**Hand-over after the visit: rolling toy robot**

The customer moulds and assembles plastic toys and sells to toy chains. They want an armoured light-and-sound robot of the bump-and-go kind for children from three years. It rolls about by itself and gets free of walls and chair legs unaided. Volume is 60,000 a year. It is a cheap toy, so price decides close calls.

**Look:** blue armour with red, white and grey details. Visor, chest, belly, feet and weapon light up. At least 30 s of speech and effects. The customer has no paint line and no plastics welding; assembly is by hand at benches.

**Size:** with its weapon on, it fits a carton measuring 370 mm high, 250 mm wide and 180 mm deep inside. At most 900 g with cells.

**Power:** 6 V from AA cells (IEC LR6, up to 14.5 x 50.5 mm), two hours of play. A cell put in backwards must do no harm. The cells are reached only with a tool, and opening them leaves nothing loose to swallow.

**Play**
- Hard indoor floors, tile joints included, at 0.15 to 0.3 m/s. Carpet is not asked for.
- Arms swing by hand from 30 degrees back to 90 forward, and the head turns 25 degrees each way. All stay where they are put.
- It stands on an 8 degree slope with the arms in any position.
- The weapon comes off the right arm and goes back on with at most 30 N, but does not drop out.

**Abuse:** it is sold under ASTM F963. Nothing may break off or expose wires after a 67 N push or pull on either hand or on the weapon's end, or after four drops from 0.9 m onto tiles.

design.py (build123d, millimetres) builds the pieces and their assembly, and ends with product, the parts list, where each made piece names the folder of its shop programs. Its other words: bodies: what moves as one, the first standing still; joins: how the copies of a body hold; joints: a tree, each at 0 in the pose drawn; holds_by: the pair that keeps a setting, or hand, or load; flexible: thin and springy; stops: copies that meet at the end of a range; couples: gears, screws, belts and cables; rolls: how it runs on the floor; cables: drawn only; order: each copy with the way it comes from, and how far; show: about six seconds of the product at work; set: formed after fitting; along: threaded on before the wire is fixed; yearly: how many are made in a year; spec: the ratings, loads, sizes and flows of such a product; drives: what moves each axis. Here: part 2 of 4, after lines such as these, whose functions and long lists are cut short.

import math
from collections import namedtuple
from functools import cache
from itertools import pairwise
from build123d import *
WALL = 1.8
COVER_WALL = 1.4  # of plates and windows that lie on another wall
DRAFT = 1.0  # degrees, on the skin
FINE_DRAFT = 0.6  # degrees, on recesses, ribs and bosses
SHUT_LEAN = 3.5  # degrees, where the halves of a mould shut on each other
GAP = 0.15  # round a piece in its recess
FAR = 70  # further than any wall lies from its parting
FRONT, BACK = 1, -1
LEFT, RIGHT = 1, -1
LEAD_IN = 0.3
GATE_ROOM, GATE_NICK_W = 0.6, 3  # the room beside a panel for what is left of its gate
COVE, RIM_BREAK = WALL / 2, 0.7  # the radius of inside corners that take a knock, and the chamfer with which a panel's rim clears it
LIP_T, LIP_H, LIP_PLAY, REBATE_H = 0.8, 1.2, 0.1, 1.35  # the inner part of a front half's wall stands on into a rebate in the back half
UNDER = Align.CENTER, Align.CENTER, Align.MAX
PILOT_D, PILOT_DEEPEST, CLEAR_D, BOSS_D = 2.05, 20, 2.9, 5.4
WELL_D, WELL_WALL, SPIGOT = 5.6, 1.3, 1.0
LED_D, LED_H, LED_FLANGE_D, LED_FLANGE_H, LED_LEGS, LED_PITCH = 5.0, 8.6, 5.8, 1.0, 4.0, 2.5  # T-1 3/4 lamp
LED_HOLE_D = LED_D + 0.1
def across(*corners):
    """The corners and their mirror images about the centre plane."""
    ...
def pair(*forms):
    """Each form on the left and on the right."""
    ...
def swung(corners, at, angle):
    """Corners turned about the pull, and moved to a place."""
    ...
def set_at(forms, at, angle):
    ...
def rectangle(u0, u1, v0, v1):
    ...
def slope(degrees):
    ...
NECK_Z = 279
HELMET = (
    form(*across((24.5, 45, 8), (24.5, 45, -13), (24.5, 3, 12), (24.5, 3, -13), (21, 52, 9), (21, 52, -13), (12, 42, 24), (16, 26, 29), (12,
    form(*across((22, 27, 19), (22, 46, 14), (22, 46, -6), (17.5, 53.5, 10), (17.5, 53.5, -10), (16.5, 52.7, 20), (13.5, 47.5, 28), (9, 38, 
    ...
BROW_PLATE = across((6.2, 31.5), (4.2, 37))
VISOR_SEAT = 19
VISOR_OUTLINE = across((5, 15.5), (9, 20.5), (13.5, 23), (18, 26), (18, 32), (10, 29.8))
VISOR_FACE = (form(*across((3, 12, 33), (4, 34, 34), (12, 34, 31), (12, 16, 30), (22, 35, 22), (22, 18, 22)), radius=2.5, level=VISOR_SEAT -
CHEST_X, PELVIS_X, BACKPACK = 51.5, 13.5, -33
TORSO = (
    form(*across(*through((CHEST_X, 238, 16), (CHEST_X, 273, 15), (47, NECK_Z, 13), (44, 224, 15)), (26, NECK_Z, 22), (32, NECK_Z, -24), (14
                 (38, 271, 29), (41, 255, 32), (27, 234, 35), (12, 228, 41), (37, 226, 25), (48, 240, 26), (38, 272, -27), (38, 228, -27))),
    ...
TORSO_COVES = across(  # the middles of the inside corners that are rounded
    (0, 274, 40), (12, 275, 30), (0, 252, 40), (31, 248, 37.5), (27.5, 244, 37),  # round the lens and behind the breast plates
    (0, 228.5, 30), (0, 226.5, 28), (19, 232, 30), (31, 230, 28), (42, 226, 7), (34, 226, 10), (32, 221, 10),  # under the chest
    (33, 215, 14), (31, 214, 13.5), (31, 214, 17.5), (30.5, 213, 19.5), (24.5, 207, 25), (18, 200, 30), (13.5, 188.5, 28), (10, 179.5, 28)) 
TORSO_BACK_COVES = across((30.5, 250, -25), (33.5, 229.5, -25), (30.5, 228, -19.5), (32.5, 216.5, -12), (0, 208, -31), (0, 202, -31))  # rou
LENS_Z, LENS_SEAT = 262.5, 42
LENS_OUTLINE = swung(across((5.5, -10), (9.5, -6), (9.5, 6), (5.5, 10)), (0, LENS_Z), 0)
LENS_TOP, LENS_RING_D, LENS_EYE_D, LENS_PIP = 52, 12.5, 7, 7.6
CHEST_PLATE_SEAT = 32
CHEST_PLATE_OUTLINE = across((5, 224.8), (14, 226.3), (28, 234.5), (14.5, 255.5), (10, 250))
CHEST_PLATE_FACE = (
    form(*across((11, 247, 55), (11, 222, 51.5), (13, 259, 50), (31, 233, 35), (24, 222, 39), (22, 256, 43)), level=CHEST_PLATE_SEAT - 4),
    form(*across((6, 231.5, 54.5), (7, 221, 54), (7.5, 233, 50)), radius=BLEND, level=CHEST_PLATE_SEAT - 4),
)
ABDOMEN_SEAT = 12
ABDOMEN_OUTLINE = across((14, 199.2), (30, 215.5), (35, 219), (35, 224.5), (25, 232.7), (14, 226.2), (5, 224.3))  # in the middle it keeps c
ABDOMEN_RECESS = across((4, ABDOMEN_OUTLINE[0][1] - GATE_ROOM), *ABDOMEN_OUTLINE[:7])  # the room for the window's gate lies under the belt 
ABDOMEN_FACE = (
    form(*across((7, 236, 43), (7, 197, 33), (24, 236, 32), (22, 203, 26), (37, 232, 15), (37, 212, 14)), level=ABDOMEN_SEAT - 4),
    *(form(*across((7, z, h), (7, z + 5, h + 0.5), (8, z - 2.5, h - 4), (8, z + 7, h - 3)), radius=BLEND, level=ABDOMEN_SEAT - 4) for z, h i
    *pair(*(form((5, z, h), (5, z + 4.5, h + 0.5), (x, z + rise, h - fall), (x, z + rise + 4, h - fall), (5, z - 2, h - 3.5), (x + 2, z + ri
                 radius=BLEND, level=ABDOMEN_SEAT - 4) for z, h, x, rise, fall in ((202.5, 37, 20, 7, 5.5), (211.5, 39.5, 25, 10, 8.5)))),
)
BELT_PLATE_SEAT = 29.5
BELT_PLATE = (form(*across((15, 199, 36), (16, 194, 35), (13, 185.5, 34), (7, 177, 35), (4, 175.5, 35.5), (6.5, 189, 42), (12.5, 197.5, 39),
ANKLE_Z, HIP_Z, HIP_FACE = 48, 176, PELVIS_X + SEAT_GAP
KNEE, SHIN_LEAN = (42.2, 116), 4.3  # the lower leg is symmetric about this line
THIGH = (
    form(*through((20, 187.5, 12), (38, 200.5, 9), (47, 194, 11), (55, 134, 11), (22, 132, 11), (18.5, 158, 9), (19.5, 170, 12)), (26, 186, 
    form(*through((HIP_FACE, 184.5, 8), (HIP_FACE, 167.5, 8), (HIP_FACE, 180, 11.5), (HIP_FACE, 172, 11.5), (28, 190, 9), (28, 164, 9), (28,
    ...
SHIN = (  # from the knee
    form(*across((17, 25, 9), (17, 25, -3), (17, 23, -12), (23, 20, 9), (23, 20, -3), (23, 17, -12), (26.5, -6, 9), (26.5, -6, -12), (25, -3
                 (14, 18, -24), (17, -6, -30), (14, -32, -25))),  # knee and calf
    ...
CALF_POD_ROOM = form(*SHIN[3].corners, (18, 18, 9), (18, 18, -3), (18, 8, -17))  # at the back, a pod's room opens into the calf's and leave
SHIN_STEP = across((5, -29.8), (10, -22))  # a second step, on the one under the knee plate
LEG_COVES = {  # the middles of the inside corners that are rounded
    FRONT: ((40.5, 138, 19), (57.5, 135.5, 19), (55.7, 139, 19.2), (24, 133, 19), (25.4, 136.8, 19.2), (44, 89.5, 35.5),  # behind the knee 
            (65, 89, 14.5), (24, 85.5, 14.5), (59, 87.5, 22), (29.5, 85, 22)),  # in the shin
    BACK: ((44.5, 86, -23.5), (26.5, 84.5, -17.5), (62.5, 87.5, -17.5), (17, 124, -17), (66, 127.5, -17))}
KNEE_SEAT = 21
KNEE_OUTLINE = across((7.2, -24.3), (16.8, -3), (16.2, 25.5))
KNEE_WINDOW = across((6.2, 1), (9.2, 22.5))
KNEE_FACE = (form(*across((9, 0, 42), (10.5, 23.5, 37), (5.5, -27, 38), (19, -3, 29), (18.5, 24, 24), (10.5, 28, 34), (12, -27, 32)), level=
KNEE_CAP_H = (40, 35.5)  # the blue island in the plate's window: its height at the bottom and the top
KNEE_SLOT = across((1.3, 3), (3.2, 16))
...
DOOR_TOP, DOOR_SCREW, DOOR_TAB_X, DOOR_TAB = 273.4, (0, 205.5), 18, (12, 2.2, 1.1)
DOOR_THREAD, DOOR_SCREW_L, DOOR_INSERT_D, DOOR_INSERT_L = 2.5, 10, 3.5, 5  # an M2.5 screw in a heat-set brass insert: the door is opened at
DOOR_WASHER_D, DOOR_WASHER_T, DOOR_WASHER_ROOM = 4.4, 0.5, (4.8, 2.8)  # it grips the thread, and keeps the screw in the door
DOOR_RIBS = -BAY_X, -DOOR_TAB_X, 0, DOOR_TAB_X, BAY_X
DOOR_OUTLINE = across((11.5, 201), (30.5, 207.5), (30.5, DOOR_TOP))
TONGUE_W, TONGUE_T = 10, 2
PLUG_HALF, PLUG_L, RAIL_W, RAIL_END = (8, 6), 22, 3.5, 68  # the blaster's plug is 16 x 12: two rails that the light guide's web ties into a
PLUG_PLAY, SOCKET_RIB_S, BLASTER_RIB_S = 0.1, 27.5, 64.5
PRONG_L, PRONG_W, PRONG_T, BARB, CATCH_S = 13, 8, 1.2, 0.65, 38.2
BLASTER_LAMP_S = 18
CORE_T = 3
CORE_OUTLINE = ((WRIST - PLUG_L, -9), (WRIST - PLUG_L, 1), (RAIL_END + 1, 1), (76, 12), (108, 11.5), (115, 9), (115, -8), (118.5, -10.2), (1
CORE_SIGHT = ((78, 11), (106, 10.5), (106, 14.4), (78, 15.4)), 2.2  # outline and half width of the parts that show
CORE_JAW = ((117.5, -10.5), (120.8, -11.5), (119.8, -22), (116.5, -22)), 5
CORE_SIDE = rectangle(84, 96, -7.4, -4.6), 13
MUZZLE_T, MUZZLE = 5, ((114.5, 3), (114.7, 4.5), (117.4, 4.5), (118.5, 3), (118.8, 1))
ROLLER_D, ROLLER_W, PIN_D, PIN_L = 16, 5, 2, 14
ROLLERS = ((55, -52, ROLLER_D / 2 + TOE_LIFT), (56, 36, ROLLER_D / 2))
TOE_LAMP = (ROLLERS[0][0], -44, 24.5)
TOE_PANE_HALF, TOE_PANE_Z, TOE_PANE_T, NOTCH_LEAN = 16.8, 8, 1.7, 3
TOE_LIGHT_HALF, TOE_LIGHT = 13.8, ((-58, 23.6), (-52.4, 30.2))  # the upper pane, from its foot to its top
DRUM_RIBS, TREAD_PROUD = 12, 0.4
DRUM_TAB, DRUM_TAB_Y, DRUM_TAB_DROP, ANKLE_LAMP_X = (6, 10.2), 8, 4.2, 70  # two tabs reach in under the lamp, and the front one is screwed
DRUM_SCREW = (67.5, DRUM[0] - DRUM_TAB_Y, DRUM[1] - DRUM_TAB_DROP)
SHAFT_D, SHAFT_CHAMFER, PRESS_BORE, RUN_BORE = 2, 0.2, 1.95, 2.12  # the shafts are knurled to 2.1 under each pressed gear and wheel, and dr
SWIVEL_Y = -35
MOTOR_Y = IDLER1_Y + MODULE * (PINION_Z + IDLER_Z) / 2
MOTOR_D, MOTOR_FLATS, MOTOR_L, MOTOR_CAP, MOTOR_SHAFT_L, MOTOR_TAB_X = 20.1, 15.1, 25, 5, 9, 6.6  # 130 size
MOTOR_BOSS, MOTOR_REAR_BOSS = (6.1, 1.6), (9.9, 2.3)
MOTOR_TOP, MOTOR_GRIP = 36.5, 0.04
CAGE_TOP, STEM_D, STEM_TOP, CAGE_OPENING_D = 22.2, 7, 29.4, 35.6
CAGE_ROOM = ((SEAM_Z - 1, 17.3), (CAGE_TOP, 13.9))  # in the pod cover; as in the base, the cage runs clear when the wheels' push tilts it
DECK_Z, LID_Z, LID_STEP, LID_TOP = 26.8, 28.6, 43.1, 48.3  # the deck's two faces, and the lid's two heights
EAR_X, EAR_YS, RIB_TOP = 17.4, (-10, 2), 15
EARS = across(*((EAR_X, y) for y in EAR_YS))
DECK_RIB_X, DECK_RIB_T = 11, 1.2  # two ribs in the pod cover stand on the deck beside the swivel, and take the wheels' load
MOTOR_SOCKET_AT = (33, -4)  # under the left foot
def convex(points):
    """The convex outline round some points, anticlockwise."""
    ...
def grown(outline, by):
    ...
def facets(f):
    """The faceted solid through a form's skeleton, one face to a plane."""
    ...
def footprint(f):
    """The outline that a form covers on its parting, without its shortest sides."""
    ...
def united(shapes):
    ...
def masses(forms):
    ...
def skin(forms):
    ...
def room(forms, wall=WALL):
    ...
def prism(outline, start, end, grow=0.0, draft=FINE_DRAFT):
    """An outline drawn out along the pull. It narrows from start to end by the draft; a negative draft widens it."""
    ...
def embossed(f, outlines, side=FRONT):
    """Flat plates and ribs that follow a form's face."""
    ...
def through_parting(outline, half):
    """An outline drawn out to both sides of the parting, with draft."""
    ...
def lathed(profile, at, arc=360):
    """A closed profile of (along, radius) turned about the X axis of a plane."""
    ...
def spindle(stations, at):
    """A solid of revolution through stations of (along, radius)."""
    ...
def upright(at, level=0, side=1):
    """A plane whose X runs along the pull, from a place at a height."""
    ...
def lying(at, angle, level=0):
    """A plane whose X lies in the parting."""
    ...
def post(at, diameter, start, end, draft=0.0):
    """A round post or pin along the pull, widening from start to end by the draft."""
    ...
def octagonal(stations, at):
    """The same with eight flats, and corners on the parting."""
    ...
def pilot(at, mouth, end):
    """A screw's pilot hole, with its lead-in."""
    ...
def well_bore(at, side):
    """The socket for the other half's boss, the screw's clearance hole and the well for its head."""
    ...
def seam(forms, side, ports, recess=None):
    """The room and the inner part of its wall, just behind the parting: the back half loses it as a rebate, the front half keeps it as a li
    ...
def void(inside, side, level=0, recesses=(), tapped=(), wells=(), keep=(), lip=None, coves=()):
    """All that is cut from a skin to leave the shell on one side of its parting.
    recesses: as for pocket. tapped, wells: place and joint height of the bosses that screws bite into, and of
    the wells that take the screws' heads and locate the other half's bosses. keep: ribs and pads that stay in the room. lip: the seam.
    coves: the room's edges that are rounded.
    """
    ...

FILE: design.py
def gate_nick(at, floor):
    """A nick in the wall of a recess, where the panel's gate was cut off."""
    return prism(rectangle(at[0] - GATE_NICK_W / 2, at[0] + GATE_NICK_W / 2, at[1] - GATE_ROOM, at[1] + GATE_ROOM), floor, FAR, draft=-FINE_DRAFT)


def floor_holes(places, floor, diameter):
    """Holes through the floor of a recess."""
    return [post(p, diameter, floor - WALL - 0.5, floor + 0.5) for p in places]


def panel_room(face, outline, seat):
    with BuildPart() as inside:
        add(room(face, COVER_WALL))
        add(prism(outline, seat - 1, FAR, -COVER_WALL), mode=Mode.INTERSECT)
    return inside.part


def panel(face, outline, seat, screws=(), keep=(), inside=None, rim=0):
    """A hollow panel with a shaped face, trimmed to the outline of its recess. rim: the chamfer at its seat."""
    with BuildPart() as blank:
        add(prism(outline, seat + rim, FAR))
        if rim:
            add(prism(outline, seat + rim, seat, draft=45))
    with BuildPart() as plate:
        add(skin(face), clean=False)
        add(blank.part, mode=Mode.INTERSECT)
        add(void(inside or panel_room(face, outline, seat), FRONT, seat - 0.5, tapped=[(*p, seat) for p in screws], keep=keep), mode=Mode.SUBTRACT)
    return plate.part


def other_hand(piece):
    return piece.mirror(Plane.YZ)


# The swivel pegs of neck and shoulders, and the keyed pegs of hips, elbows and wrist, lie along the X of a plane
# that starts on the outside of the wall which holds them.
def stop_face(side):
    """A side of the stop post, seen along the peg. Far from the middle it is bevelled to a radial face, so that the ear ends square."""
    return (side, abs(side) / slope(STOP_BEVEL)), (side, FAR)


def swivel_peg(at, collar, swivel):
    """Collar, journal, flange and the stub for the friction ring. The flange's ear has a gap whose ends meet the stop post flat."""
    (low, high), (back, forward), end = swivel.stop, swivel.turn, swivel.ring_at - RING_BEHIND
    gap = ((0, 0), *swung(stop_face(high + 0.05), (0, 0), -forward), (0, FAR), *swung(stop_face(low - 0.05)[::-1], (0, 0), -back))
    journal = zip(PEG, (PEG_COLLAR_R, swivel.journal_r, swivel.journal_r, PEG_FLANGE_R))
    with BuildPart() as ear:
        add(lathed(((EAR_AT - 0.15, 9), (EAR_AT, swivel.ear_r - 2), (EAR_AT + 1.6, swivel.ear_r), (end - 0.2, swivel.ear_r), (end - 0.05, 9)), at))
        with BuildSketch(Plane(at.origin, x_dir=at.y_dir, z_dir=at.x_dir)):
            Polygon(*gap, align=None)
        extrude(amount=swivel.ring_at, mode=Mode.SUBTRACT)
    return united([spindle([(-collar, PEG_COLLAR_R), *journal, *((swivel.ring_at + s, r) for s, r in PEG_STUB)], at), ear.part])


def swivel_bore(at, collar, swivel):
    """The way for the wires. It widens inside a flange that is thick enough to be cored out."""
    start, end, bore, cored = EAR_AT + 1.5, swivel.ring_at - RING_BEHIND - 1.7, STUB_BORE_R, PEG_FLANGE_R - WALL
    chamber = ((start, bore), (start + 0.1, cored), (end - 0.1, cored), (end, bore)) if end - start > WALL else ()
    mouth = PEG_COLLAR_R - swivel.collar_wall
    journal = zip(PEG_BORE, (mouth, swivel.bore_r, swivel.bore_r, bore))
    return spindle([(-collar - 2.5, mouth), *journal, *chamber, (swivel.ring_at + PEG_STUB[-1][0] + 0.5, bore)], at)


def swivel_port(at, swivel):
    return spindle([(-0.8, swivel.journal_r + PEG_PLAY), (WALL + 0.6, swivel.journal_r + PEG_PLAY)], at)


def placed(at, outline):
    """Points of a peg's plane, in the piece's coordinates."""
    return [tuple(at.from_local_coords(p))[:2] for p in outline]


def swivel_ribs(at, side, swivel):
    """In the front half the stop post, and a fork with ramped horns that grips the friction ring, and with it the limb, while the torso is open.
    In the back half a saddle that comes down between the horns, clear of them, so that nothing nips the ring."""
    ring, cradle_r, clear_r = swivel.ring_at, RING_BORE / 2 + (1 - swivel.squeeze) * RING_CORD, PEG_FLANGE_R + 0.3
    with BuildPart() as ribs:
        if side == FRONT:
            add(prism(placed(at, rectangle(0.9, ring, *swivel.stop)), STOP_FOOT, FAR, draft=-FINE_DRAFT))
            with BuildSketch(Plane(at.origin, x_dir=at.y_dir, z_dir=at.x_dir)):
                Polygon(*across((0, 0), (FAR * slope(STOP_BEVEL), FAR)), align=None)
            extrude(amount=ring + 1, mode=Mode.INTERSECT)
            add(spindle([(0, clear_r), (ring + 1, clear_r)], at), mode=Mode.SUBTRACT)
            add(prism(placed(at, rectangle(ring - 0.9, ring + 0.9, -CRADLE_HALF, CRADLE_HALF)), -CRADLE_HORNS, FAR, draft=-FINE_DRAFT))
            with BuildSketch(Plane(at.origin + at.x_dir * ring, x_dir=at.y_dir, z_dir=at.x_dir)):
                with BuildLine():
                    Polyline(*across((cradle_r, 0), (cradle_r + 0.05, -3), (CRADLE_HALF - 1.2, -CRADLE_HORNS - 0.1)))
                    ThreePointArc((-cradle_r, 0), (0, cradle_r), (cradle_r, 0))
                make_face()
            extrude(amount=3, both=True, mode=Mode.SUBTRACT)
        else:
            add(prism(placed(at, rectangle(ring - 1, ring + 1, -SADDLE_HALF, SADDLE_HALF)), -3, -FAR, draft=-FINE_DRAFT))
            add(spindle([(ring - 3, cradle_r), (ring + 3, cradle_r)], at), mode=Mode.SUBTRACT)
    return ribs.solids()


def keyed_peg(at):
    return octagonal([(-KEY_ROOT, KEY_R), *KEY], at)


def keyed_bore(at):
    return octagonal([(-KEY_ROOT - 2.5, KEY_R - 2), (KEY[-1][0] + 0.4, KEY_R - 2)], at)


def elbow_bore(at):
    return octagonal([(-KEY_ROOT - 2.5, KEY_R - 2), (KEY[1][0], KEY_R - 2), (LUG[0], ELBOW_MOUTH_R), (KEY[-1][0] + 0.4, ELBOW_MOUTH_R)], at)


def keyed_port(at):
    return octagonal([(-0.8, KEY_R + KEY_PLAY), (WALL + 0.6, KEY_R + KEY_PLAY)], at)


def flat_lug(at):
    """The lug of hip and wrist, on the parting of the peg's front half."""
    (start, end), (_, aside) = LUG, LUG_SCREW
    with BuildPart() as lug:
        add(prism(placed(at, ((start, -LUG_ROOT), (end, -LUG_ROOT), (end, aside - LUG_HALF + 1.5), (end - 1.5, aside - LUG_HALF), (start, aside - LUG_HALF))), 0, WALL))
        add(floor_holes(placed(at, [LUG_SCREW]), WALL, CLEAR_D), mode=Mode.SUBTRACT)
    return lug.part


def cross_lug(at):
    """The elbow's lug stands across the upper arm's parting, since the forearm's halves close from the sides."""
    return through_parting(placed(at, rectangle(*LUG, ELBOW_LUG_ROOT, ELBOW_LUG_ROOT + WALL)), LUG_HALF + 0.8)


def cross_lug_eye(at):
    return spindle([(ELBOW_LUG_ROOT - 0.5, CLEAR_D / 2), (ELBOW_LUG_ROOT + WALL + 0.5, CLEAR_D / 2)], Plane(at.from_local_coords((LUG_SCREW[0], 0)), x_dir=at.y_dir, z_dir=(0, 0, 1)))


# ================================================================ head
NECK_PEG = lying((0, 0), -90)


@cache
def helmet_skin():
    return united([*masses(HELMET), *embossed(HELMET[1], [BROW_PLATE]), swivel_peg(NECK_PEG, NECK_COLLAR, NECK)])


def helmet_ports():
    return [swivel_bore(NECK_PEG, NECK_COLLAR, NECK)]


def make_helmet_front():
    with BuildPart() as helmet:
        add(helmet_skin(), clean=False)
        add([*void(room(HELMET), FRONT, recesses=[(VISOR_OUTLINE, VISOR_SEAT)], tapped=HELMET_POSTS, lip=seam(HELMET, FRONT, helmet_ports())), *helmet_ports(),
             *floor_holes([VISOR_LAMP], VISOR_SEAT, LED_HOLE_D), *floor_holes(VISOR_SCREWS, VISOR_SEAT, CLEAR_D), gate_nick(VISOR_GATE, VISOR_SEAT)], mode=Mode.SUBTRACT)
    return helmet.part


def make_helmet_back():
    r = SPEAKER_D / 2
    seat = lathed([(-SPEAKER_SEAT - 1.5, r + 0.15), (-SPEAKER_SEAT - 1.5, r + 1.4), (FAR, r + 2), (FAR, SPEAKER_OPEN / 2 - 0.6), (-SPEAKER_SEAT, SPEAKER_OPEN / 2), (-SPEAKER_SEAT, r + 0.1)], upright(SPEAKER_AT, 0, BACK))
    with BuildPart() as helmet:
        add(helmet_skin(), clean=False)
        add([*void(room(HELMET), BACK, wells=HELMET_POSTS, keep=[seat], lip=seam(HELMET, BACK, helmet_ports())), *helmet_ports()], mode=Mode.SUBTRACT)
        grille = [swung([(radius, 0)], SPEAKER_AT, 360 * k / count)[0] for radius, count in GRILLE_RINGS for k in range(count)]
        with Locations(*((u, v, SPEAKER_SEAT) for u, v in grille)):
            Cylinder(GRILLE_D / 2, 3 * WALL, align=UNDER, mode=Mode.SUBTRACT)
    return helmet.part


def make_visor():
    with BuildPart() as visor:
        add(panel(VISOR_FACE, VISOR_OUTLINE, VISOR_SEAT, VISOR_SCREWS))
    return visor.part


# ================================================================ torso
SWIVELS = ((lying((0, NECK_Z), -90), NECK), (lying((CHEST_X, SHOULDER_Z), 180), SHOULDER), (lying((-CHEST_X, SHOULDER_Z), 0), SHOULDER._replace(stop=[-v for v in SHOULDER.stop[::-1]])))
HIP_PEG = lying((PELVIS_X, HIP_Z), 180)
HIP_SCREWS = across((*placed(HIP_PEG, [LUG_SCREW])[0], WALL))


def torso_ports():
    return [*(swivel_port(at, swivel) for at, swivel in SWIVELS), keyed_port(HIP_PEG), keyed_port(lying((-PELVIS_X, HIP_Z), 0))]


def door_tab_slots():
    """The core reaches through the battery housing's wall to form the slots that the door's tabs slide into."""
    width, length, thick = DOOR_TAB
    return [prism(rectangle(x - width / 2 - 0.4, x + width / 2 + 0.4, DOOR_TOP - 0.2, DOOR_TOP + length + 0.5), BAY_FLOOR + WALL + 1, DOOR_SEAT - thick - GAP) for x in (-DOOR_TAB_X, DOOR_TAB_X)]


def tag_slots():
    """The contacts' tags pass through the bay's floor."""
    return [prism(rectangle(end * (CONTACT_X + 0.05), end * (CONTACT_X - 1.05), z - TAG_W / 2 - 0.2, z + TAG_W / 2 + 0.2), BAY_FLOOR + WALL + 0.5, BAY_FLOOR - 0.2, draft=0) for z in CELL_ZS for end in (LEFT, RIGHT)]


def make_torso_front():
    recesses = [(LENS_OUTLINE, LENS_SEAT, (*LENS_OUTLINE, LENS_OUTLINE[0])), (CHEST_PLATE_OUTLINE, CHEST_PLATE_SEAT, CHEST_PLATE_OUTLINE[2:-2]),
                (ABDOMEN_RECESS, ABDOMEN_SEAT, (*ABDOMEN_RECESS, ABDOMEN_RECESS[0])), (footprint(BELT_PLATE[0]), BELT_PLATE_SEAT)]
    board_bosses = across((BOARD_HOLE_X, BOARD_Z, BOARD_SEAT))
    ribs = [rib for at, swivel in SWIVELS for rib in swivel_ribs(at, FRONT, swivel)]
    behind_lens = [prism(rectangle(-16, 16, LENS_Z - 12, LENS_Z + 14), LENS_TOP - 8, FAR, draft=0), prism(rectangle(-8, 8, LENS_Z - 13.5, LENS_Z + 14), LENS_SEAT - WALL, FAR, draft=-FINE_DRAFT)]
    lamp_holes = [*floor_holes([(0, LENS_Z)], LENS_SEAT, LED_HOLE_D), *floor_holes(ABDOMEN_LAMPS, ABDOMEN_SEAT, LED_HOLE_D)]
    screw_holes = [hole for places, seat in PANEL_SCREWS for hole in floor_holes(places, seat, CLEAR_D)]
    with BuildPart() as torso:
        add(skin(TORSO), clean=False)
        add([*void(room(TORSO), FRONT, recesses=recesses, tapped=(*TORSO_POSTS, *HIP_SCREWS, *board_bosses), keep=[*ribs, *behind_lens], lip=seam(TORSO, FRONT, torso_ports()), coves=TORSO_COVES),
             *torso_ports(), *lamp_holes, *screw_holes, gate_nick(LENS_GATE, LENS_SEAT), gate_nick(BELT_PLATE_GATE, BELT_PLATE_SEAT)], mode=Mode.SUBTRACT)
    return torso.part


def bay_ribs():
    """Ribs between the cells, a saddle at each end, and the ribs that guide the plates and keep a reversed cell off them."""
    inner, wall, sunk = CONTACT_X - CONTACT_T - 0.55, BAY_X + 0.6, BAY_FLOOR + 0.5
    with BuildPart() as ribs:
        add([prism(rectangle(x, x + 1.2, BAY_Z - 0.4, BAY_Z + 4 * CELL_PITCH + 0.4), sunk, BAY_FLOOR - 2.6) for x in (-inner, inner - 1.2)])
        add([spindle([(-BAY_X, CELL_D / 2 + 0.15), (BAY_X, CELL_D / 2 + 0.15)], lying((0, z), 0, CELL_H)) for z in CELL_ZS], mode=Mode.SUBTRACT)
        add([prism(rectangle(-wall, wall, BAY_Z + k * CELL_PITCH - 0.6, BAY_Z + k * CELL_PITCH + 0.6), sunk, BAY_FLOOR - 7) for k in range(5)])
        face, near, top = CONTACT_X - CONTACT_T - POLARITY_STEP - 0.08, CONTACT_W / 2 + 0.2, CELL_H - CONTACT_H / 2 + CONTACT_BAR + 0.4
        add([prism(rectangle(end * face, end * wall, z + side * near, z + side * (near + 2)), sunk, top) for z in CELL_ZS for end in (LEFT, RIGHT) for side in (1, -1)])
    return ribs.part


def make_torso_back():
    recesses = [(BAY_OUTLINE, BAY_FLOOR)]
    with BuildPart() as switch_frame:
        outline = rectangle(-SWITCH_L / 2, SWITCH_L / 2, SWITCH_Z - SWITCH_W / 2, SWITCH_Z + SWITCH_W / 2)
        add(prism(outline, SWITCH_SEAT - 1, SWITCH_SEAT + 5, 1.5))
        add(prism(outline, SWITCH_SEAT, SWITCH_SEAT + 6, 0.05, -FINE_DRAFT), mode=Mode.SUBTRACT)
    switch_bosses = [(x, SWITCH_Z + z, SWITCH_SEAT + SWITCH_H) for x, z in SWITCH_SCREWS]
    room_d, room_depth = DOOR_WASHER_ROOM
    door_boss = post(DOOR_SCREW, room_d + 2.6, DOOR_SEAT + DOOR_SCREW_L + 0.8, -FAR, FINE_DRAFT)
    insert_end = room_depth + DOOR_INSERT_L + 0.5
    door_holes = spindle([(-0.5, room_d / 2 + 0.05), (room_depth, room_d / 2), (room_depth, DOOR_INSERT_D / 2 - 0.02), (insert_end, DOOR_INSERT_D / 2 - 0.02), (insert_end, CLEAR_D / 2), (DOOR_SCREW_L - 0.6, CLEAR_D / 2)],
                         upright(DOOR_SCREW, DOOR_SEAT))
    door_rim = prism(rectangle(-BAY_X - 5, BAY_X + 5, BAY_Z - 15, NECK_Z), DOOR_SEAT + WALL, -FAR, draft=0)
    corners = [prism(rectangle(x - 3.5, x + 3.5, BAY_Z - 6, BAY_Z - 1), BAY_FLOOR - 1, -FAR, draft=-FINE_DRAFT) for x in (-BAY_X, BAY_X)]
    keep = [*(rib for at, swivel in SWIVELS for rib in swivel_ribs(at, BACK, swivel)), switch_frame.part, door_boss, door_rim, *corners]
    door_recess = prism(rectangle(-BAY_X - 6, BAY_X + 6, BAY_Z - 15, DOOR_TOP + GAP), DOOR_SEAT, -FAR, draft=-FINE_DRAFT)
    lever_x, lever_z = (SWITCH_LEVER[0] + SWITCH_TRAVEL + 1) / 2, (SWITCH_LEVER[1] + 1) / 2
    lever_slot = prism(rectangle(-lever_x, lever_x, SWITCH_Z - lever_z, SWITCH_Z + lever_z), SWITCH_SEAT + 0.5, SWITCH_SEAT - WALL - 0.5, draft=0)
    with BuildPart() as torso:
        add(skin(TORSO), clean=False)
        add([*void(room(TORSO), BACK, recesses=recesses, tapped=switch_bosses, wells=TORSO_POSTS, keep=keep, lip=seam(TORSO, BACK, torso_ports()), coves=TORSO_BACK_COVES),
             *torso_ports(), door_recess, *door_tab_slots(), door_holes, lever_slot, *tag_slots()], mode=Mode.SUBTRACT)
        add(bay_ribs())
    return torso.part


def make_switch_clamp():
    """Holds the switch in its frame against a finger's push; the pins stand through its window."""
    with BuildPart() as clamp:
        with BuildSketch():
            RectangleRounded(SWITCH_L + 2.3, 2 * SWITCH_SCREWS[1][1] + BOSS_D + 0.6, 4)
            RectangleRounded(2 * SWITCH_PIN_PITCH + 2, 2.6, 0.5, mode=Mode.SUBTRACT)
            with Locations(*SWITCH_SCREWS):
                Circle(CLEAR_D / 2, mode=Mode.SUBTRACT)
        extrude(amount=-WALL)
    return clamp.part


def make_battery_door():
    width, length, thick = DOOR_TAB
    with BuildPart() as door:
        add(prism(DOOR_OUTLINE, DOOR_SEAT, BACKPACK, draft=3))
        for x in (-DOOR_TAB_X, DOOR_TAB_X):
            add(prism(((x - width / 2, DOOR_TOP - 1), (x + width / 2, DOOR_TOP - 1), (x + width / 2 - 0.4, DOOR_TOP + length), (x - width / 2 + 0.4, DOOR_TOP + length)), DOOR_SEAT, DOOR_SEAT - thick))
        for left, right in pairwise(DOOR_RIBS):  # pockets, between ribs that hold the cells down
            add(prism(rectangle(left + 0.6, right - 0.6, BAY_Z + 1, DOOR_TOP - 3), DOOR_SEAT + 0.5, BACKPACK + 1.6, draft=3), mode=Mode.SUBTRACT)
        with BuildSketch(Plane.XY.offset(BACKPACK)):  # thumb grip
            with Locations((0, BAY_Z + 10)):
                with GridLocations(1, 3, 1, 4):
                    SlotOverall(20, 1.4)
        extrude(amount=-0.6)
        add(spindle([(-0.5, CLEAR_D / 2), (WALL - 0.4, CLEAR_D / 2), (WALL - 0.4, WELL_D / 2), (3, WELL_D / 2 + 0.1)], upright(DOOR_SCREW, DOOR_SEAT, BACK)), mode=Mode.SUBTRACT)
    return door.part


def make_chest_lens():
    centre = (0, LENS_Z)
    with BuildPart() as inside:  # both bosses are tied to the wall, and every corner is rounded
        with BuildSketch(Plane.XY.offset(LENS_SEAT)):
            with BuildLine():
                Polyline(grown(LENS_OUTLINE, -WALL), close=True)
            make_face()
            for x, z in LENS_SCREWS:
                SlotCenterPoint((1.5 * x, z), (x, z), BOSS_D, mode=Mode.SUBTRACT)
        extrude(amount=LENS_TOP + 1 - WALL - LENS_SEAT, taper=DRAFT)
        fillet([edge for edge in inside.edges().group_by(Axis.Z)[1] if abs(edge.center().X) > LENS_SCREWS[0][0] + 1 or abs(edge.center().Y - LENS_Z) > BOSS_D], COVE + 0.2)
        fillet(inside.edges().group_by(Axis.Z)[-1], COVE)
    with BuildPart() as lens:
        add(prism(LENS_OUTLINE, LENS_SEAT, LENS_TOP + 1, draft=DRAFT))
        chamfer(lens.edges().group_by(Axis.Z)[-1], 0.8)
        chamfer(lens.edges().group_by(Axis.Z)[0], RIM_BREAK)
        with BuildSketch(upright(centre, LENS_TOP)):  # a ring and the domed eye inside it
            with BuildLine():
                Polyline((0, 0), (0, LENS_RING_D / 2 + 0.8), (2, LENS_RING_D / 2), (2, LENS_RING_D / 2 - 1.2), (1.2, LENS_EYE_D / 2 + 0.8), (1.2, LENS_EYE_D / 2))
                TangentArc((2.8, 0.5), (1.2, LENS_EYE_D / 2), tangent=(0, 1))
                Polyline((2.8, 0.5), (2.8, 0), (0, 0))
            make_face()
        revolve(axis=Axis((*centre, 0), (0, 0, 1)))
        add([inside.part, spindle([(-2, 2.9), (0.2, 2.7), (1.1, 1)], upright(centre, LENS_TOP))], mode=Mode.SUBTRACT)
        add([pilot(p, LENS_SEAT, LENS_TOP + 1 - WALL) for p in LENS_SCREWS], mode=Mode.SUBTRACT)
        add(spindle([(0, 1.3), (1.5, 1.2), (1.9, 0.6)], upright((0, LENS_Z + LENS_PIP), LENS_TOP)))
    return lens.part


def make_chest_plate():
    face, cove = CHEST_PLATE_FACE[0], COVER_WALL / 2
    with BuildPart() as inside:  # drawn small and grown, which rounds every corner of the hollow
        add(facets(face))
        offset(amount=face.radius - COVER_WALL - cove, kind=Kind.INTERSECTION)
        add(prism(CHEST_PLATE_OUTLINE, CHEST_PLATE_SEAT - 1, FAR, -COVER_WALL - cove), mode=Mode.INTERSECT)
        offset(amount=cove)
    with BuildPart() as plate:
        add(panel(CHEST_PLATE_FACE, CHEST_PLATE_OUTLINE, CHEST_PLATE_SEAT, CHEST_PLATE_SCREWS, inside=inside.part, rim=RIM_BREAK))
    return plate.part


def make_abdomen_window():
    with BuildPart() as window:
        add(panel(ABDOMEN_FACE, ABDOMEN_OUTLINE, ABDOMEN_SEAT, ABDOMEN_SCREWS, rim=RIM_BREAK))
    return window.part


def make_belt_plate():
    with BuildPart() as plate:
        add(skin(BELT_PLATE), clean=False)
        add(void(room(BELT_PLATE, COVER_WALL), FRONT, BELT_PLATE_SEAT, tapped=[(*BELT_PLATE_SCREW, BELT_PLATE_SEAT)]), mode=Mode.SUBTRACT)
    return plate.part


# ================================================================ legs
LEG = (*THIGH, *set_at(SHIN, KNEE, SHIN_LEAN))
LEG_BACK_ROOM = (*THIGH, *set_at((*SHIN[:3], *pair(CALF_POD_ROOM)), KNEE, SHIN_LEAN))


@cache
def leg_skin():
    return united([*masses(LEG), *(Pos(*KNEE) * Rot(0, 0, SHIN_LEAN) * step for step in embossed(SHIN[2], [SHIN_STEP])), keyed_peg(HIP_PEG)])


def leg_ports():
    return [keyed_bore(HIP_PEG)]


def ankle_slide(side):
    """Squares off the leg's lower end, and cores the pilot for the foot's screw."""
    with BuildPart() as slide:
        with Locations((ANKLE_X, ANKLE_Z, 0)):
            Box(60, 40, 60, align=(Align.CENTER, Align.MAX, Align.CENTER))
        add(spindle([(-0.2, PILOT_D / 2 + LEAD_IN + 0.2), (LEAD_IN, PILOT_D / 2), (ANKLE_BOSS_H - 1.5, PILOT_D / 2 - ANKLE_BOSS_H * slope(FINE_DRAFT))], lying((ANKLE_X, ANKLE_Z), 90, side * ANKLE_SCREW_Y)))
    return slide.part


def ankle_boss(side):
    return prism(rectangle(ANKLE_X - BOSS_D / 2, ANKLE_X + BOSS_D / 2, ANKLE_Z - 3, ANKLE_Z + ANKLE_BOSS_H), side * (ANKLE_SCREW_Y - BOSS_D / 2), side * FAR, draft=-FINE_DRAFT)


def knee_island(inset=0.0):
    """The slotted pad that stands in the knee plate's window."""
    low, high = KNEE_WINDOW[0][1], KNEE_WINDOW[1][1]
    top = Plane((0, low, KNEE_CAP_H[0] - inset), z_dir=(0, KNEE_CAP_H[0] - KNEE_CAP_H[1], high - low))
    with BuildPart() as island:
        add(prism(KNEE_WINDOW, KNEE_SEAT - (3 if inset else 1), FAR, -GAP - inset))
        split(bisect_by=top, keep=Keep.BOTTOM)
        if not inset:
            with BuildPart(mode=Mode.SUBTRACT):
                add(prism(KNEE_SLOT, KNEE_CAP_H[1] - 1, KNEE_CAP_H[0] + 1, -0.6, -15))
                split(bisect_by=top.offset(-1.2), keep=Keep.TOP)
    return Pos(*KNEE) * Rot(0, 0, SHIN_LEAN) * island.part


@cache
def make_left_leg_front():
    outline = swung(KNEE_OUTLINE, KNEE, SHIN_LEAN)
    recess = outline, KNEE_SEAT, (*outline[3:], *outline[:3])
    with BuildPart() as leg:
        add(leg_skin(), clean=False)
        add([*void(room(LEG), FRONT, recesses=[recess], tapped=LEG_POSTS, keep=[ankle_boss(FRONT), prism(HIP_RIB, HIP_RIB_H, FAR, draft=-FINE_DRAFT)], lip=seam(LEG, FRONT, leg_ports()), coves=LEG_COVES[FRONT]),
             *leg_ports(), ankle_slide(FRONT), *floor_holes(swung([KNEE_SCREW], KNEE, SHIN_LEAN), KNEE_SEAT, CLEAR_D), Pos(*KNEE) * Rot(0, 0, SHIN_LEAN) * gate_nick(KNEE_GATE, KNEE_SEAT)], mode=Mode.SUBTRACT)
        add([knee_island(), flat_lug(HIP_PEG)])
        add(knee_island(WALL + 0.6), mode=Mode.SUBTRACT)
    return leg.part


@cache
def make_left_leg_back():
    with BuildPart() as leg:
        add(leg_skin(), clean=False)
        add([*void(room(LEG_BACK_ROOM), BACK, wells=LEG_POSTS, keep=[ankle_boss(BACK)], lip=seam(LEG, BACK, leg_ports()), coves=LEG_COVES[BACK]), *leg_ports(), ankle_slide(BACK)], mode=Mode.SUBTRACT)
    return leg.part

def make_right_leg_front():
    return other_hand(make_left_leg_front())


def make_right_leg_back():
    return other_hand(make_left_leg_back())


def make_knee_plate():
    openings = [KNEE_WINDOW, *(swung(KNEE_NICK, at, 0) for at in across((KNEE_NICK_X, KNEE_OUTLINE[2][1])))]
    frames = [prism(outline, KNEE_SEAT - 0.4, FAR, COVER_WALL + 0.3, -FINE_DRAFT) for outline in openings]
    with BuildPart() as plate:
        add(panel(KNEE_FACE, KNEE_OUTLINE, KNEE_SEAT, [KNEE_SCREW], frames, rim=RIM_BREAK))
        add([prism(outline, KNEE_SEAT - 1, FAR, 0, -FINE_DRAFT) for outline in openings], mode=Mode.SUBTRACT)
    return plate.part


# ================================================================ upper arms
SHOULDER_PEG = lying((CHEST_X, 0), 180)
ELBOW_PEG = lying(swung([(0, ELBOW_DECK)], ELBOW, SPLAY)[0], SPLAY - 90)
INSERT_RECESS = (*INSERT_SEAT, (INSERT_SEAT[1][0] - 0.35, RIDGE_TOP), (INSERT_SEAT[1][0] + 5, RIDGE_TOP), (INSERT_SEAT[1][0] + 5, 50), (INSERT_SEAT[0][0], 50))
INSERT_SLOPE = (INSERT_SEAT[1][1] - INSERT_SEAT[0][1]) / (INSERT_SEAT[1][0] - INSERT_SEAT[0][0])


def insert_seat_z(x):
    return INSERT_SEAT[0][1] + INSERT_SLOPE * (x - INSERT_SEAT[0][0])


@cache
def upper_arm_skin():
    return united([*masses(UPPER_ARM), *embossed(UPPER_ARM[3], [BICEPS_PAD]), *embossed(UPPER_ARM[2], [ARM_PLATE]), swivel_peg(SHOULDER_PEG, SHOULDER_COLLAR, SHOULDER), keyed_peg(ELBOW_PEG), cross_lug(ELBOW_PEG)])


def upper_arm_ports():
    x = ARM_POSTS[0][0]
    left, right = x - TONGUE_W / 2 - 0.4, x + TONGUE_W / 2 + 0.4
    slot = prism(((left, insert_seat_z(left) - 3.2), (right, insert_seat_z(right) - 3.2), (right, insert_seat_z(right) + 1), (left, insert_seat_z(left) + 1)), -REBATE_H, REBATE_H, draft=0)
    return [swivel_bore(SHOULDER_PEG, SHOULDER_COLLAR, SHOULDER), elbow_bore(ELBOW_PEG), cross_lug_eye(ELBOW_PEG), slot]


def upper_arm_half(side, **inside):
    with BuildPart() as arm:
        add(upper_arm_skin(), clean=False)
        add([*void(room(UPPER_ARM), side, recesses=[(INSERT_RECESS, -side * 0.01)], lip=seam(UPPER_ARM, side, upper_arm_ports(), INSERT_RECESS), **inside), *upper_arm_ports()], mode=Mode.SUBTRACT)
    return arm.part


@cache
def make_left_upper_arm_front():
    return upper_arm_half(FRONT, tapped=ARM_POSTS)


@cache
def make_left_upper_arm_back():
    return upper_arm_half(BACK, wells=ARM_POSTS, coves=UPPER_ARM_COVES)


def make_right_upper_arm_front():
    return other_hand(make_left_upper_arm_front())


def make_right_upper_arm_back():
    return other_hand(make_left_upper_arm_back())


def tongue_slide():
    """Cores the eye in the insert's tongue."""
    x, z, _ = ARM_POSTS[0]
    return spindle([(-TONGUE_T, BOSS_D / 2 + 0.15), (FAR, BOSS_D / 2 + 0.15)], lying((x, 0), 90, z))


@cache
def make_left_shoulder_insert():
    x, z, _ = ARM_POSTS[0]
    tongue = prism(rectangle(x - TONGUE_W / 2, x + TONGUE_W / 2, -TONGUE_T / 2, TONGUE_T / 2), z - TONGUE_W / 2, FAR, draft=-FINE_DRAFT)
    seat = Plane((INSERT_SEAT[0][0], 0, INSERT_SEAT[0][1]), x_dir=(0, 1, 0), z_dir=(-INSERT_SLOPE, 0, 1))
    with BuildPart() as hollow:
        add(room(INSERT, COVER_WALL))
        with Locations(seat):
            Box(200, 200, FAR, align=UNDER)
        add(tongue, mode=Mode.SUBTRACT)
    with BuildPart() as insert:
        add(skin(INSERT), clean=False)
        add([hollow.part, tongue_slide()], mode=Mode.SUBTRACT)
    return insert.part


def make_right_shoulder_insert():
    return other_hand(make_left_shoulder_insert())


# ================================================================ forearms, drawn for the right side
WRIST_PEG = lying((WRIST, FOREARM_T), 180)


def forearm_forms(hand):
    return (*set_at((ELBOW_BLOCK,), (0, 0), 90 - ELBOW_BEND[hand]), *FOREARM, *((WING_PAD,) if hand == LEFT else ()))


@cache
def forearm_skin(hand):
    return united([*masses(forearm_forms(hand)), *(rib for side in (FRONT, BACK) for rib in embossed(FOREARM[0], FOREARM_RIBS, side))])


def blaster_socket():
    t, h = PLUG_HALF
    return through_parting(rectangle(SOCKET_RIB_S - 0.8, WRIST + 0.8, FOREARM_T - t - PLUG_PLAY, FOREARM_T + t + PLUG_PLAY), h + PLUG_PLAY)


def elbow_port(hand):
    turn = 90 - ELBOW_BEND[hand]
    return lying(swung([(0, ELBOW_DECK)], (0, 0), turn)[0], turn - 90)


def lug_screws(hand):
    """Where the outer half's bosses take the lugs of the elbow and, on the left, of the wrist."""
    elbow = (*placed(elbow_port(hand), [(LUG_SCREW[0], 0)])[0], ELBOW_LUG_ROOT + WALL)
    return [elbow, (*placed(WRIST_PEG, [LUG_SCREW])[0], WALL)] if hand == LEFT else [elbow]


def forearm_ports(hand):
    return [keyed_port(elbow_port(hand)), keyed_port(WRIST_PEG) if hand == LEFT else blaster_socket()]


def forearm_ribs(hand, side):
    """On the right, the rib behind which the blaster's barbs catch, the rib that carries the end of its plug, and the lamp's cradle."""
    if hand == LEFT:
        return []
    with BuildPart() as cradle:
        add(prism(rectangle(BLASTER_LAMP_S, BLASTER_LAMP_S + 1.4, FOREARM_T - 4.5, FOREARM_T + 4.5), 0, side * FAR, draft=-FINE_DRAFT))
        add(spindle([(-2, LED_HOLE_D / 2), (4, LED_HOLE_D / 2)], lying((BLASTER_LAMP_S, FOREARM_T), 0)), mode=Mode.SUBTRACT)
    return [cradle.part, *(prism(rectangle(s, s + thick, FOREARM_T - 13, FOREARM_T + 13), 0, side * FAR, draft=-FINE_DRAFT) for s, thick in ((CATCH_S, 1.4), (SOCKET_RIB_S, WALL)))]


def forearm_outer(hand):
    forms = forearm_forms(hand)
    with BuildPart() as forearm:
        add(forearm_skin(hand), clean=False)
        add([*void(room(forms), FRONT, recesses=[(footprint(GUARD[0]), GUARD_SEAT)], tapped=(*FOREARM_POSTS, *lug_screws(hand)), keep=forearm_ribs(hand, FRONT), lip=seam(forms, FRONT, forearm_ports(hand))),
             *forearm_ports(hand), *floor_holes(GUARD_SCREWS, GUARD_SEAT, CLEAR_D)], mode=Mode.SUBTRACT)
    return forearm.part


def forearm_inner(hand):
    forms = forearm_forms(hand)
    with BuildPart() as forearm:
        add(forearm_skin(hand), clean=False)
        add([*void(room(forms), BACK, wells=FOREARM_POSTS, keep=forearm_ribs(hand, BACK), lip=seam(forms, BACK, forearm_ports(hand))), *forearm_ports(hand)], mode=Mode.SUBTRACT)
    return forearm.part


def make_right_forearm_outer():
    return forearm_outer(RIGHT)


def make_right_forearm_inner():
    return forearm_inner(RIGHT)


def make_left_forearm_outer():
    return other_hand(forearm_outer(LEFT))


def make_left_forearm_inner():
    return other_hand(forearm_inner(LEFT))


@cache
def make_right_guard():
    top_wall = prism(rectangle(-FAR, FAR, WING_T, FAR), GUARD_SEAT, FAR, draft=-FINE_DRAFT)  # thicker, since on the left it carries the wing
    with BuildPart() as guard:
        add(skin(GUARD), clean=False)
        add(void(room(GUARD, COVER_WALL), FRONT, GUARD_SEAT, tapped=[(*p, GUARD_SEAT) for p in GUARD_SCREWS], keep=[top_wall]), mode=Mode.SUBTRACT)
    return guard.part


def make_left_guard():
    with BuildPart() as guard:
        add(make_right_guard(), clean=False)
        add(skin(GUARD_WING))
    return other_hand(guard.part)


def fist_ports():
    (start, end), half = GRIP_HOLE
    return [keyed_bore(WRIST_PEG), through_parting(rectangle(start, end, 5, 14), half)]


@cache
def fist_skin():
    return united([*masses(FIST), keyed_peg(WRIST_PEG)])


def fist_half(side, **screws):
    with BuildPart() as fist:
        add(fist_skin(), clean=False)
        add([*void(room(FIST), side, lip=seam(FIST, side, fist_ports()), **screws), *fist_ports()], mode=Mode.SUBTRACT)
        if side == FRONT:
            add(flat_lug(WRIST_PEG))
    return other_hand(fist.part)


def make_fist_outer():
    return fist_half(FRONT, tapped=FIST_POSTS)


def make_fist_inner():
    return fist_half(BACK, wells=FIST_POSTS)


@cache
def blaster_core(gap):
    """The light guide: a flat web, with the sight, jaw, side windows and muzzle that show through the shells."""
    (t, h), tip = PLUG_HALF, WRIST - PLUG_L
    rails = [swung([(s, way * v) for s, v in ((tip, t - RAIL_W), (RAIL_END, t - RAIL_W), (RAIL_END, t), (tip + 1.2, t), (tip, t - 0.8))], (0, FOREARM_T), 0) for way in (1, -1)]
    with BuildPart() as core:
        add([through_parting(grown(outline, gap), half + gap) for outline, half in ((CORE_OUTLINE, CORE_T / 2), CORE_SIGHT, CORE_JAW, CORE_SIDE, *((rail, h) for rail in rails))])
        add(spindle([(s + math.copysign(gap, s - MUZZLE[2][0] + 1), r + gap) for s, r in MUZZLE], lying((0, MUZZLE_T), 0)))
        for side in (FRONT, BACK):  # lead-in
            split(bisect_by=Plane((tip + 1.2, 0, side * (h + gap)), z_dir=(-1, 0, 1.5 * side)), keep=Keep.BOTTOM)
    return core.part


@cache
def blaster_ports():
    t, h = PLUG_HALF
    under_prongs = through_parting(rectangle(WRIST - PRONG_L - 1, WRIST + WALL + 1, FOREARM_T - t + 1, FOREARM_T + t - 1), h - PRONG_T)
    return [united([blaster_core(PLUG_PLAY), under_prongs])]


def blaster_shut_offs(side):
    """The core's steel in the ports and under the prong. Outside the skin it leans out toward the parting."""
    reach, lift = CORE_JAW[1] + 2 * PLUG_PLAY, PLUG_HALF[1] - PRONG_T
    slopes = [prism(footprint(f), 0, side * reach, reach * slope(SHUT_LEAN - DRAFT), SHUT_LEAN) for f in BLASTER if f.radius >= WALL]
    under_prong = prism(rectangle(WRIST - PRONG_L, WRIST + 1, FOREARM_T - PRONG_W / 2, FOREARM_T + PRONG_W / 2), side * lift, 0, 0.05, -SHUT_LEAN)
    with BuildPart() as steel:
        add([skin(BLASTER), *slopes, under_prong])
        add(blaster_ports(), mode=Mode.INTERSECT)
    return steel.solids()


def blaster_prong(side):
    """It lies between the plug's rails, and its barb is ramped both ways: about 10 N push the blaster in, and 18 N pull it out."""
    h, tip = PLUG_HALF[1], WRIST - PRONG_L
    with BuildPart() as prong:
        add(prism(rectangle(tip, WRIST + 1, FOREARM_T - PRONG_W / 2, FOREARM_T + PRONG_W / 2), 0, side * h))
        split(bisect_by=Plane((tip + 1, 0, side * h), z_dir=(-1, 0, 2 * side)), keep=Keep.BOTTOM)
        with BuildSketch(Plane.XZ.offset(-FOREARM_T)):
            with BuildLine():
                Polyline([(s, side * z) for s, z in ((CATCH_S, h), (CATCH_S - BARB - 0.1, h + BARB), (CATCH_S - 1.1, h + BARB), (tip + 1, h))], close=True)
            make_face()
        extrude(amount=PRONG_W / 2 - 0.2, both=True)
    return prong.part


def blaster_half(side, **screws):
    """The collar's wall and a rib hold the plug's rails, and the light guide locates both halves."""
    rib = prism(rectangle(BLASTER_RIB_S, BLASTER_RIB_S + WALL, FOREARM_T - 17, FOREARM_T + 17), 0, side * FAR, draft=-FINE_DRAFT)
    s, t, _ = BLASTER_POSTS[0]
    web = [prism(rectangle(s - 4, s + 3, t, t + 7), 0, -FAR, draft=-FINE_DRAFT)] if side == BACK else []  # joins the screw's well to the wall
    with BuildPart() as blaster:
        add(skin(BLASTER), clean=False)
        add(void(room(BLASTER), side, keep=[rib, *web], **screws), mode=Mode.SUBTRACT)
        add(blaster_prong(side))
        add(blaster_ports(), mode=Mode.SUBTRACT)
    return blaster.part


def make_blaster_outer():
    return blaster_half(FRONT, tapped=BLASTER_POSTS)


def make_blaster_inner():
    return blaster_half(BACK, wells=BLASTER_POSTS)


def make_blaster_core():
    with BuildPart() as core:
        add(blaster_core(0))
    return core.part


# ================================================================ feet, pod and base
def ankle_drum_slide():
    """Cores the hole for the ankle's lamp and the slots for the drum's two tabs."""
    (y, z), width = DRUM, DRUM_TAB[0]
    with BuildPart() as slide:
        with Locations((DRUM_X + 0.5, y, z)):
            Box(FAR, 2 * DRUM_TAB_Y + width + 3, 16, align=(Align.MIN, Align.CENTER, Align.CENTER))
        add(spindle([(ANKLE_LAMP_X - 0.6, LED_HOLE_D / 2), (DRUM_X + 1, LED_HOLE_D / 2)], lying((0, y), 0, z)))
        with Locations(*((ANKLE_LAMP_X + 0.8, y + way * DRUM_TAB_Y, z - DRUM_TAB_DROP - WALL / 2) for way in (1, -1))):
            Box(6, width + 2 * GAP, WALL + 2 * GAP, align=(Align.MIN, Align.CENTER, Align.CENTER))
    return slide.part


def ankle_kerbs():
    """Two kerbs on the foot's deck stand inside the leg's walls: they locate it, and take the shear off its screws."""
    cut = section(room(LEG), Plane.XZ.offset(-ANKLE_Z))
    outline = convex([(corner.X, -corner.Z) for corner in cut.vertices()])
    with BuildPart() as kerbs:
        add(prism(outline, ANKLE_Z - 0.5, ANKLE_Z + ANKLE_KERB_H, -0.05, 6))
        add([prism(outline, ANKLE_Z - 1, ANKLE_Z + ANKLE_KERB_H + 1, -WALL - 0.1, -DRAFT),
             prism(rectangle(ANKLE_X - BOSS_D / 2, ANKLE_X + BOSS_D / 2, -FAR, FAR), ANKLE_Z - 1, ANKLE_Z + ANKLE_KERB_H + 1, 0.6, -6)], mode=Mode.SUBTRACT)
    return kerbs.solids()


def toe_opening():
    (front, _), (back, top) = TOE_LIGHT
    return prism(rectangle(FOOT_X - TOE_LIGHT_HALF, FOOT_X + TOE_LIGHT_HALF, front, back), SEAM_Z - 1, top + 3, GAP)


def toe_shut_off():
    """The core fills the toe's opening flush with the skin, where the cavity shuts on it."""
    with BuildPart() as steel:
        add(toe_opening())
        add(skin(FOOT), mode=Mode.INTERSECT)
    return steel.part


@cache
def make_left_foot():
    x, y, z = TOE_LAMP
    with BuildPart() as lamp_rib:
        add(prism(rectangle(x - 5, x + 5, y - LED_FLANGE_H - 2.5, y - LED_FLANGE_H - 0.1), z - 2.5, FAR, draft=-FINE_DRAFT))
        add([spindle([(-5, LED_HOLE_D / 2), (4, LED_HOLE_D / 2)], lying((x, y), 90, z)), prism(rectangle(x - LED_HOLE_D / 2, x + LED_HOLE_D / 2, y - 5, y + 4), z - 3, z, draft=0)], mode=Mode.SUBTRACT)
    behind_window = TOE_LIGHT[1][0] + 2 * GAP
    pin_ribs = [prism(rectangle(x + dx - 1, x + dx + 1, max(y + math.copysign(1, y), behind_window), y - math.copysign(5.5, y)), z + RUN_BORE / 2, FAR, draft=-FINE_DRAFT) for x, y, z in ROLLERS for dx in (-5, 5)]
    lamp_pad = prism(rectangle(ANKLE_LAMP_X + 0.05, DRUM_X, DRUM[0] - DRUM_TAB_Y - 4, DRUM[0] + DRUM_TAB_Y + 4), DRUM[1] - DRUM_TAB_DROP + GAP, FAR, draft=-FINE_DRAFT)
    deck_holes = [*floor_holes([(ANKLE_X, -ANKLE_SCREW_Y), (ANKLE_X, ANKLE_SCREW_Y)], ANKLE_Z, CLEAR_D), *floor_holes([(ANKLE_X, 0)], ANKLE_Z, ANKLE_WIRE_D), *floor_holes([INSTEP_SCREW], INSTEP_SEAT, CLEAR_D)]
    with BuildPart() as foot:
        add(skin(FOOT), clean=False)
        add([*void(room(FOOT), FRONT, SEAM_Z, [(footprint(INSTEP[0]), INSTEP_SEAT)], (*FOOT_POSTS, DRUM_SCREW), keep=[lamp_rib.part, lamp_pad, *pin_ribs]), toe_opening(), *deck_holes, ankle_drum_slide(),
             gate_nick(INSTEP_GATE, INSTEP_SEAT)], mode=Mode.SUBTRACT)
        add(ankle_kerbs())
    return foot.part


def make_right_foot():
    return other_hand(make_left_foot())


def make_instep_cap():
    x, y = INSTEP_SCREW
    gusset = prism(rectangle(x - 2.2, x + 2.2, y - 6, y), INSTEP_SEAT, FAR, draft=-FINE_DRAFT)
    with BuildPart() as cap:
        add(skin(INSTEP), clean=False)
        add(void(room(INSTEP, COVER_WALL), FRONT, INSTEP_SEAT, tapped=[(x, y, INSTEP_SEAT)], keep=[gusset]), mode=Mode.SUBTRACT)
    return cap.part


def toe_panes(inset):
    """The toe window's outside; with an inset, the hollow behind and under it. The open back leans, and the mould shuts on it."""
    (front, foot), (back, top) = TOE_LIGHT
    with BuildPart() as panes:
        add(prism(rectangle(inset - TOE_LIGHT_HALF, TOE_LIGHT_HALF - inset, front + inset, back + 4), SEAM_Z - 1 - 2 * inset, top + 5))
        split(bisect_by=Plane((0, front, foot), z_dir=(0, foot - top, back - front)).offset(-inset), keep=Keep.BOTTOM)
        add(prism(rectangle(inset - TOE_PANE_HALF, TOE_PANE_HALF - inset, TOE_Y + 0.2 + inset, back + 4), TOE_PANE_Z - inset, SEAM_Z - 0.1 - inset))
        split(bisect_by=Plane((0, back - 2 * GAP, top), z_dir=(0, 1, slope(SHUT_LEAN))), keep=Keep.BOTTOM)
    return panes.part


def make_toe_window():
    with BuildPart() as window:
        add(toe_panes(0))
        add(toe_panes(TOE_PANE_T), mode=Mode.SUBTRACT)
    return window.part


def drum_eye_slide():
    """Cores the eyes in the drum's tabs."""
    level = DRUM_SCREW[0] - DRUM_X
    with BuildPart() as slide:
        with Locations((DRUM_TAB_DROP + WALL + 1, 0, level)):
            Box(FAR, 2 * DRUM_TAB_Y + 5, 5, align=(Align.MIN, Align.CENTER, Align.CENTER))
        add([spindle([(DRUM_TAB_DROP - 0.6, CLEAR_D / 2), (DRUM_TAB_DROP + WALL + 2, CLEAR_D / 2)], lying((0, y), 0, level)) for y in (-DRUM_TAB_Y, DRUM_TAB_Y)])
    return slide.part


def make_ankle_drum():
    r, shoulder, (width, length) = DRUM_D / 2, DRUM_H - 2.6, DRUM_TAB
    with BuildPart() as drum:
        add(spindle([(0, r - 0.4), (shoulder, r - 0.7), (DRUM_H, r - 3.5), (DRUM_H, r - 6), (DRUM_H - 0.7, r - 6.7), (DRUM_H - 0.7, 4.7), (DRUM_H, 4)], upright((0, 0))))
        for half, proud, top in ((2.3, TREAD_PROUD, shoulder / 2), (1.9, -0.05, shoulder - 0.6)):  # two rows of tread blocks, parted by a step and not a groove
            add([prism(swung(rectangle(r - 1.5, r + proud, -half, half), (0, 0), 360 * k / DRUM_RIBS), 0, top, draft=DRAFT) for k in range(DRUM_RIBS)])
        add(spindle([(-1, r - 2), (shoulder - 0.8, r - 2.3), (DRUM_H - 2.2, r - 4)], upright((0, 0))), mode=Mode.SUBTRACT)
        for y in (-DRUM_TAB_Y, DRUM_TAB_Y):
            add(prism(rectangle(DRUM_TAB_DROP, DRUM_TAB_DROP + WALL, y - width / 2, y + width / 2), -length, DRUM_H - 1.5, -0.05, -FINE_DRAFT))
        add(drum_eye_slide(), mode=Mode.SUBTRACT)
    return drum.part


def make_pod_cover():
    deck_ribs = [prism(rectangle(hand * DECK_RIB_X, hand * FAR, SWIVEL_Y - DECK_RIB_T / 2, SWIVEL_Y + DECK_RIB_T / 2), LID_Z, FAR, draft=-FINE_DRAFT) for hand in (LEFT, RIGHT)]
    with BuildPart() as pod:
        add(skin(POD), clean=False)
        add(void(room(POD), FRONT, SEAM_Z, tapped=POD_POSTS, keep=deck_ribs), mode=Mode.SUBTRACT)
        add(spindle(CAGE_ROOM, upright((0, SWIVEL_Y))), mode=Mode.SUBTRACT)
    return pod.part


BASE = (*pair(SOLE), POD_BAND, WEB)


def base_ports():
    """The notches for the toe windows. Their edges lean, so that the mould shuts there at a slope"""
    return [prism(rectangle(x - TOE_PANE_HALF, x + TOE_PANE_HALF, TOE_Y - 0.8, TOE_Y + WALL + 0.7), TOE_PANE_Z, SEAM_Z + 1, GAP - 0.05, -NOTCH_LEAN) for x in (-FOOT_X, FOOT_X)]


def floor_rib(start, end):
    angle = math.degrees(math.atan2(end[1] - start[1], end[0] - start[0]))
    return prism(swung(rectangle(0, math.dist(start[:2], end[:2]), -0.65, 0.65), start, angle), SOLE_Z + 1, RIB_TOP)


def make_base():
    floor = SOLE_Z + WALL
    with BuildPart() as fittings:
        for x, y, z in across(*ROLLERS):  # cheeks for each roller's pin
            add(prism(rectangle(x - PIN_L / 2 - 1.5, x + PIN_L / 2 + 1.5, y - 2.5, y + 2.5), SOLE_Z + 1, z + RUN_BORE / 2))
        for x, y in across((FOOT_X - 11, TOE_Y), (FOOT_X + 11, TOE_Y)):  # kerbs behind the toe windows
            add(prism(rectangle(x - 2, x + 2, y + 2.7, y + 3.9), SOLE_Z + 1, floor + 2.5))
        for ear_y, pod_post, foot_post in zip(EAR_YS, POD_POSTS, FOOT_POSTS[::2]):  # ribs lead the weight from the feet to the gearbox
            add([floor_rib((hand * a[0], a[1]), (hand * b[0], b[1])) for a, b in (((EAR_X, ear_y), pod_post), (pod_post, foot_post)) for hand in (LEFT, RIGHT)])
        for way in (1, -1):  # the motor's end cap stands on two steps, between two guides; its rear boss and terminals are free
            seat, flat = MOTOR_TOP - MOTOR_L - 0.05, MOTOR_FLATS / 2 - 0.5
            add(prism(rectangle(-3, 3, MOTOR_Y + way * (MOTOR_REAR_BOSS[0] / 2 + 0.5), MOTOR_Y + way * (flat + 1)), SOLE_Z + 1, seat))
            add(prism(rectangle(-3.5, 3.5, MOTOR_Y + way * (flat - 0.1), MOTOR_Y + way * (flat + 2.1)), SOLE_Z + 1, seat + 3.5, draft=3))
            x, y = MOTOR_SOCKET_AT  # the motor's socket lies between two ribs, on a dab of hot melt
            add(prism(rectangle(x + 1, x + WIRE_SOCKET_L - 1, y + way * (socket_length(PH, 2) / 2 + 0.1), y + way * (socket_length(PH, 2) / 2 + 1.6)), SOLE_Z + 1, floor + 3))
    slots = [prism(rectangle(x - ROLLER_W / 2 - 0.4, x + ROLLER_W / 2 + 0.4, y - ROLLER_D / 2 - 0.6, y + ROLLER_D / 2 + 0.6), SOLE_Z - 1, SEAM_Z, draft=-FINE_DRAFT) for x, y, _ in across(*ROLLERS)]
    grooves = [prism(rectangle(x - PIN_L / 2 - 0.2, x + PIN_L / 2 + 0.2, y - RUN_BORE / 2, y + RUN_BORE / 2), z - PIN_D / 2, z + 2, draft=0) for x, y, z in across(*ROLLERS)]
    with BuildPart() as base:
        add(skin(BASE), clean=False)
        add(void(room(BASE), BACK, SEAM_Z, wells=across(*FOOT_POSTS), keep=fittings.solids()), mode=Mode.SUBTRACT)
        add([*(post(p, WELL_D + 2 * WELL_WALL, p[2] + SPIGOT, SOLE_Z + 1, FINE_DRAFT) for p in POD_POSTS), *(post(p, BOSS_D, DECK_Z, SOLE_Z + 1, FINE_DRAFT) for p in EARS)])
        add([*(well_bore(p, BACK) for p in POD_POSTS), *(pilot(p, DECK_Z, floor) for p in EARS), *slots, *grooves, *base_ports(), post((0, SWIVEL_Y), CAGE_OPENING_D, SOLE_Z - 1, floor + 0.5)], mode=Mode.SUBTRACT)
    return base.part
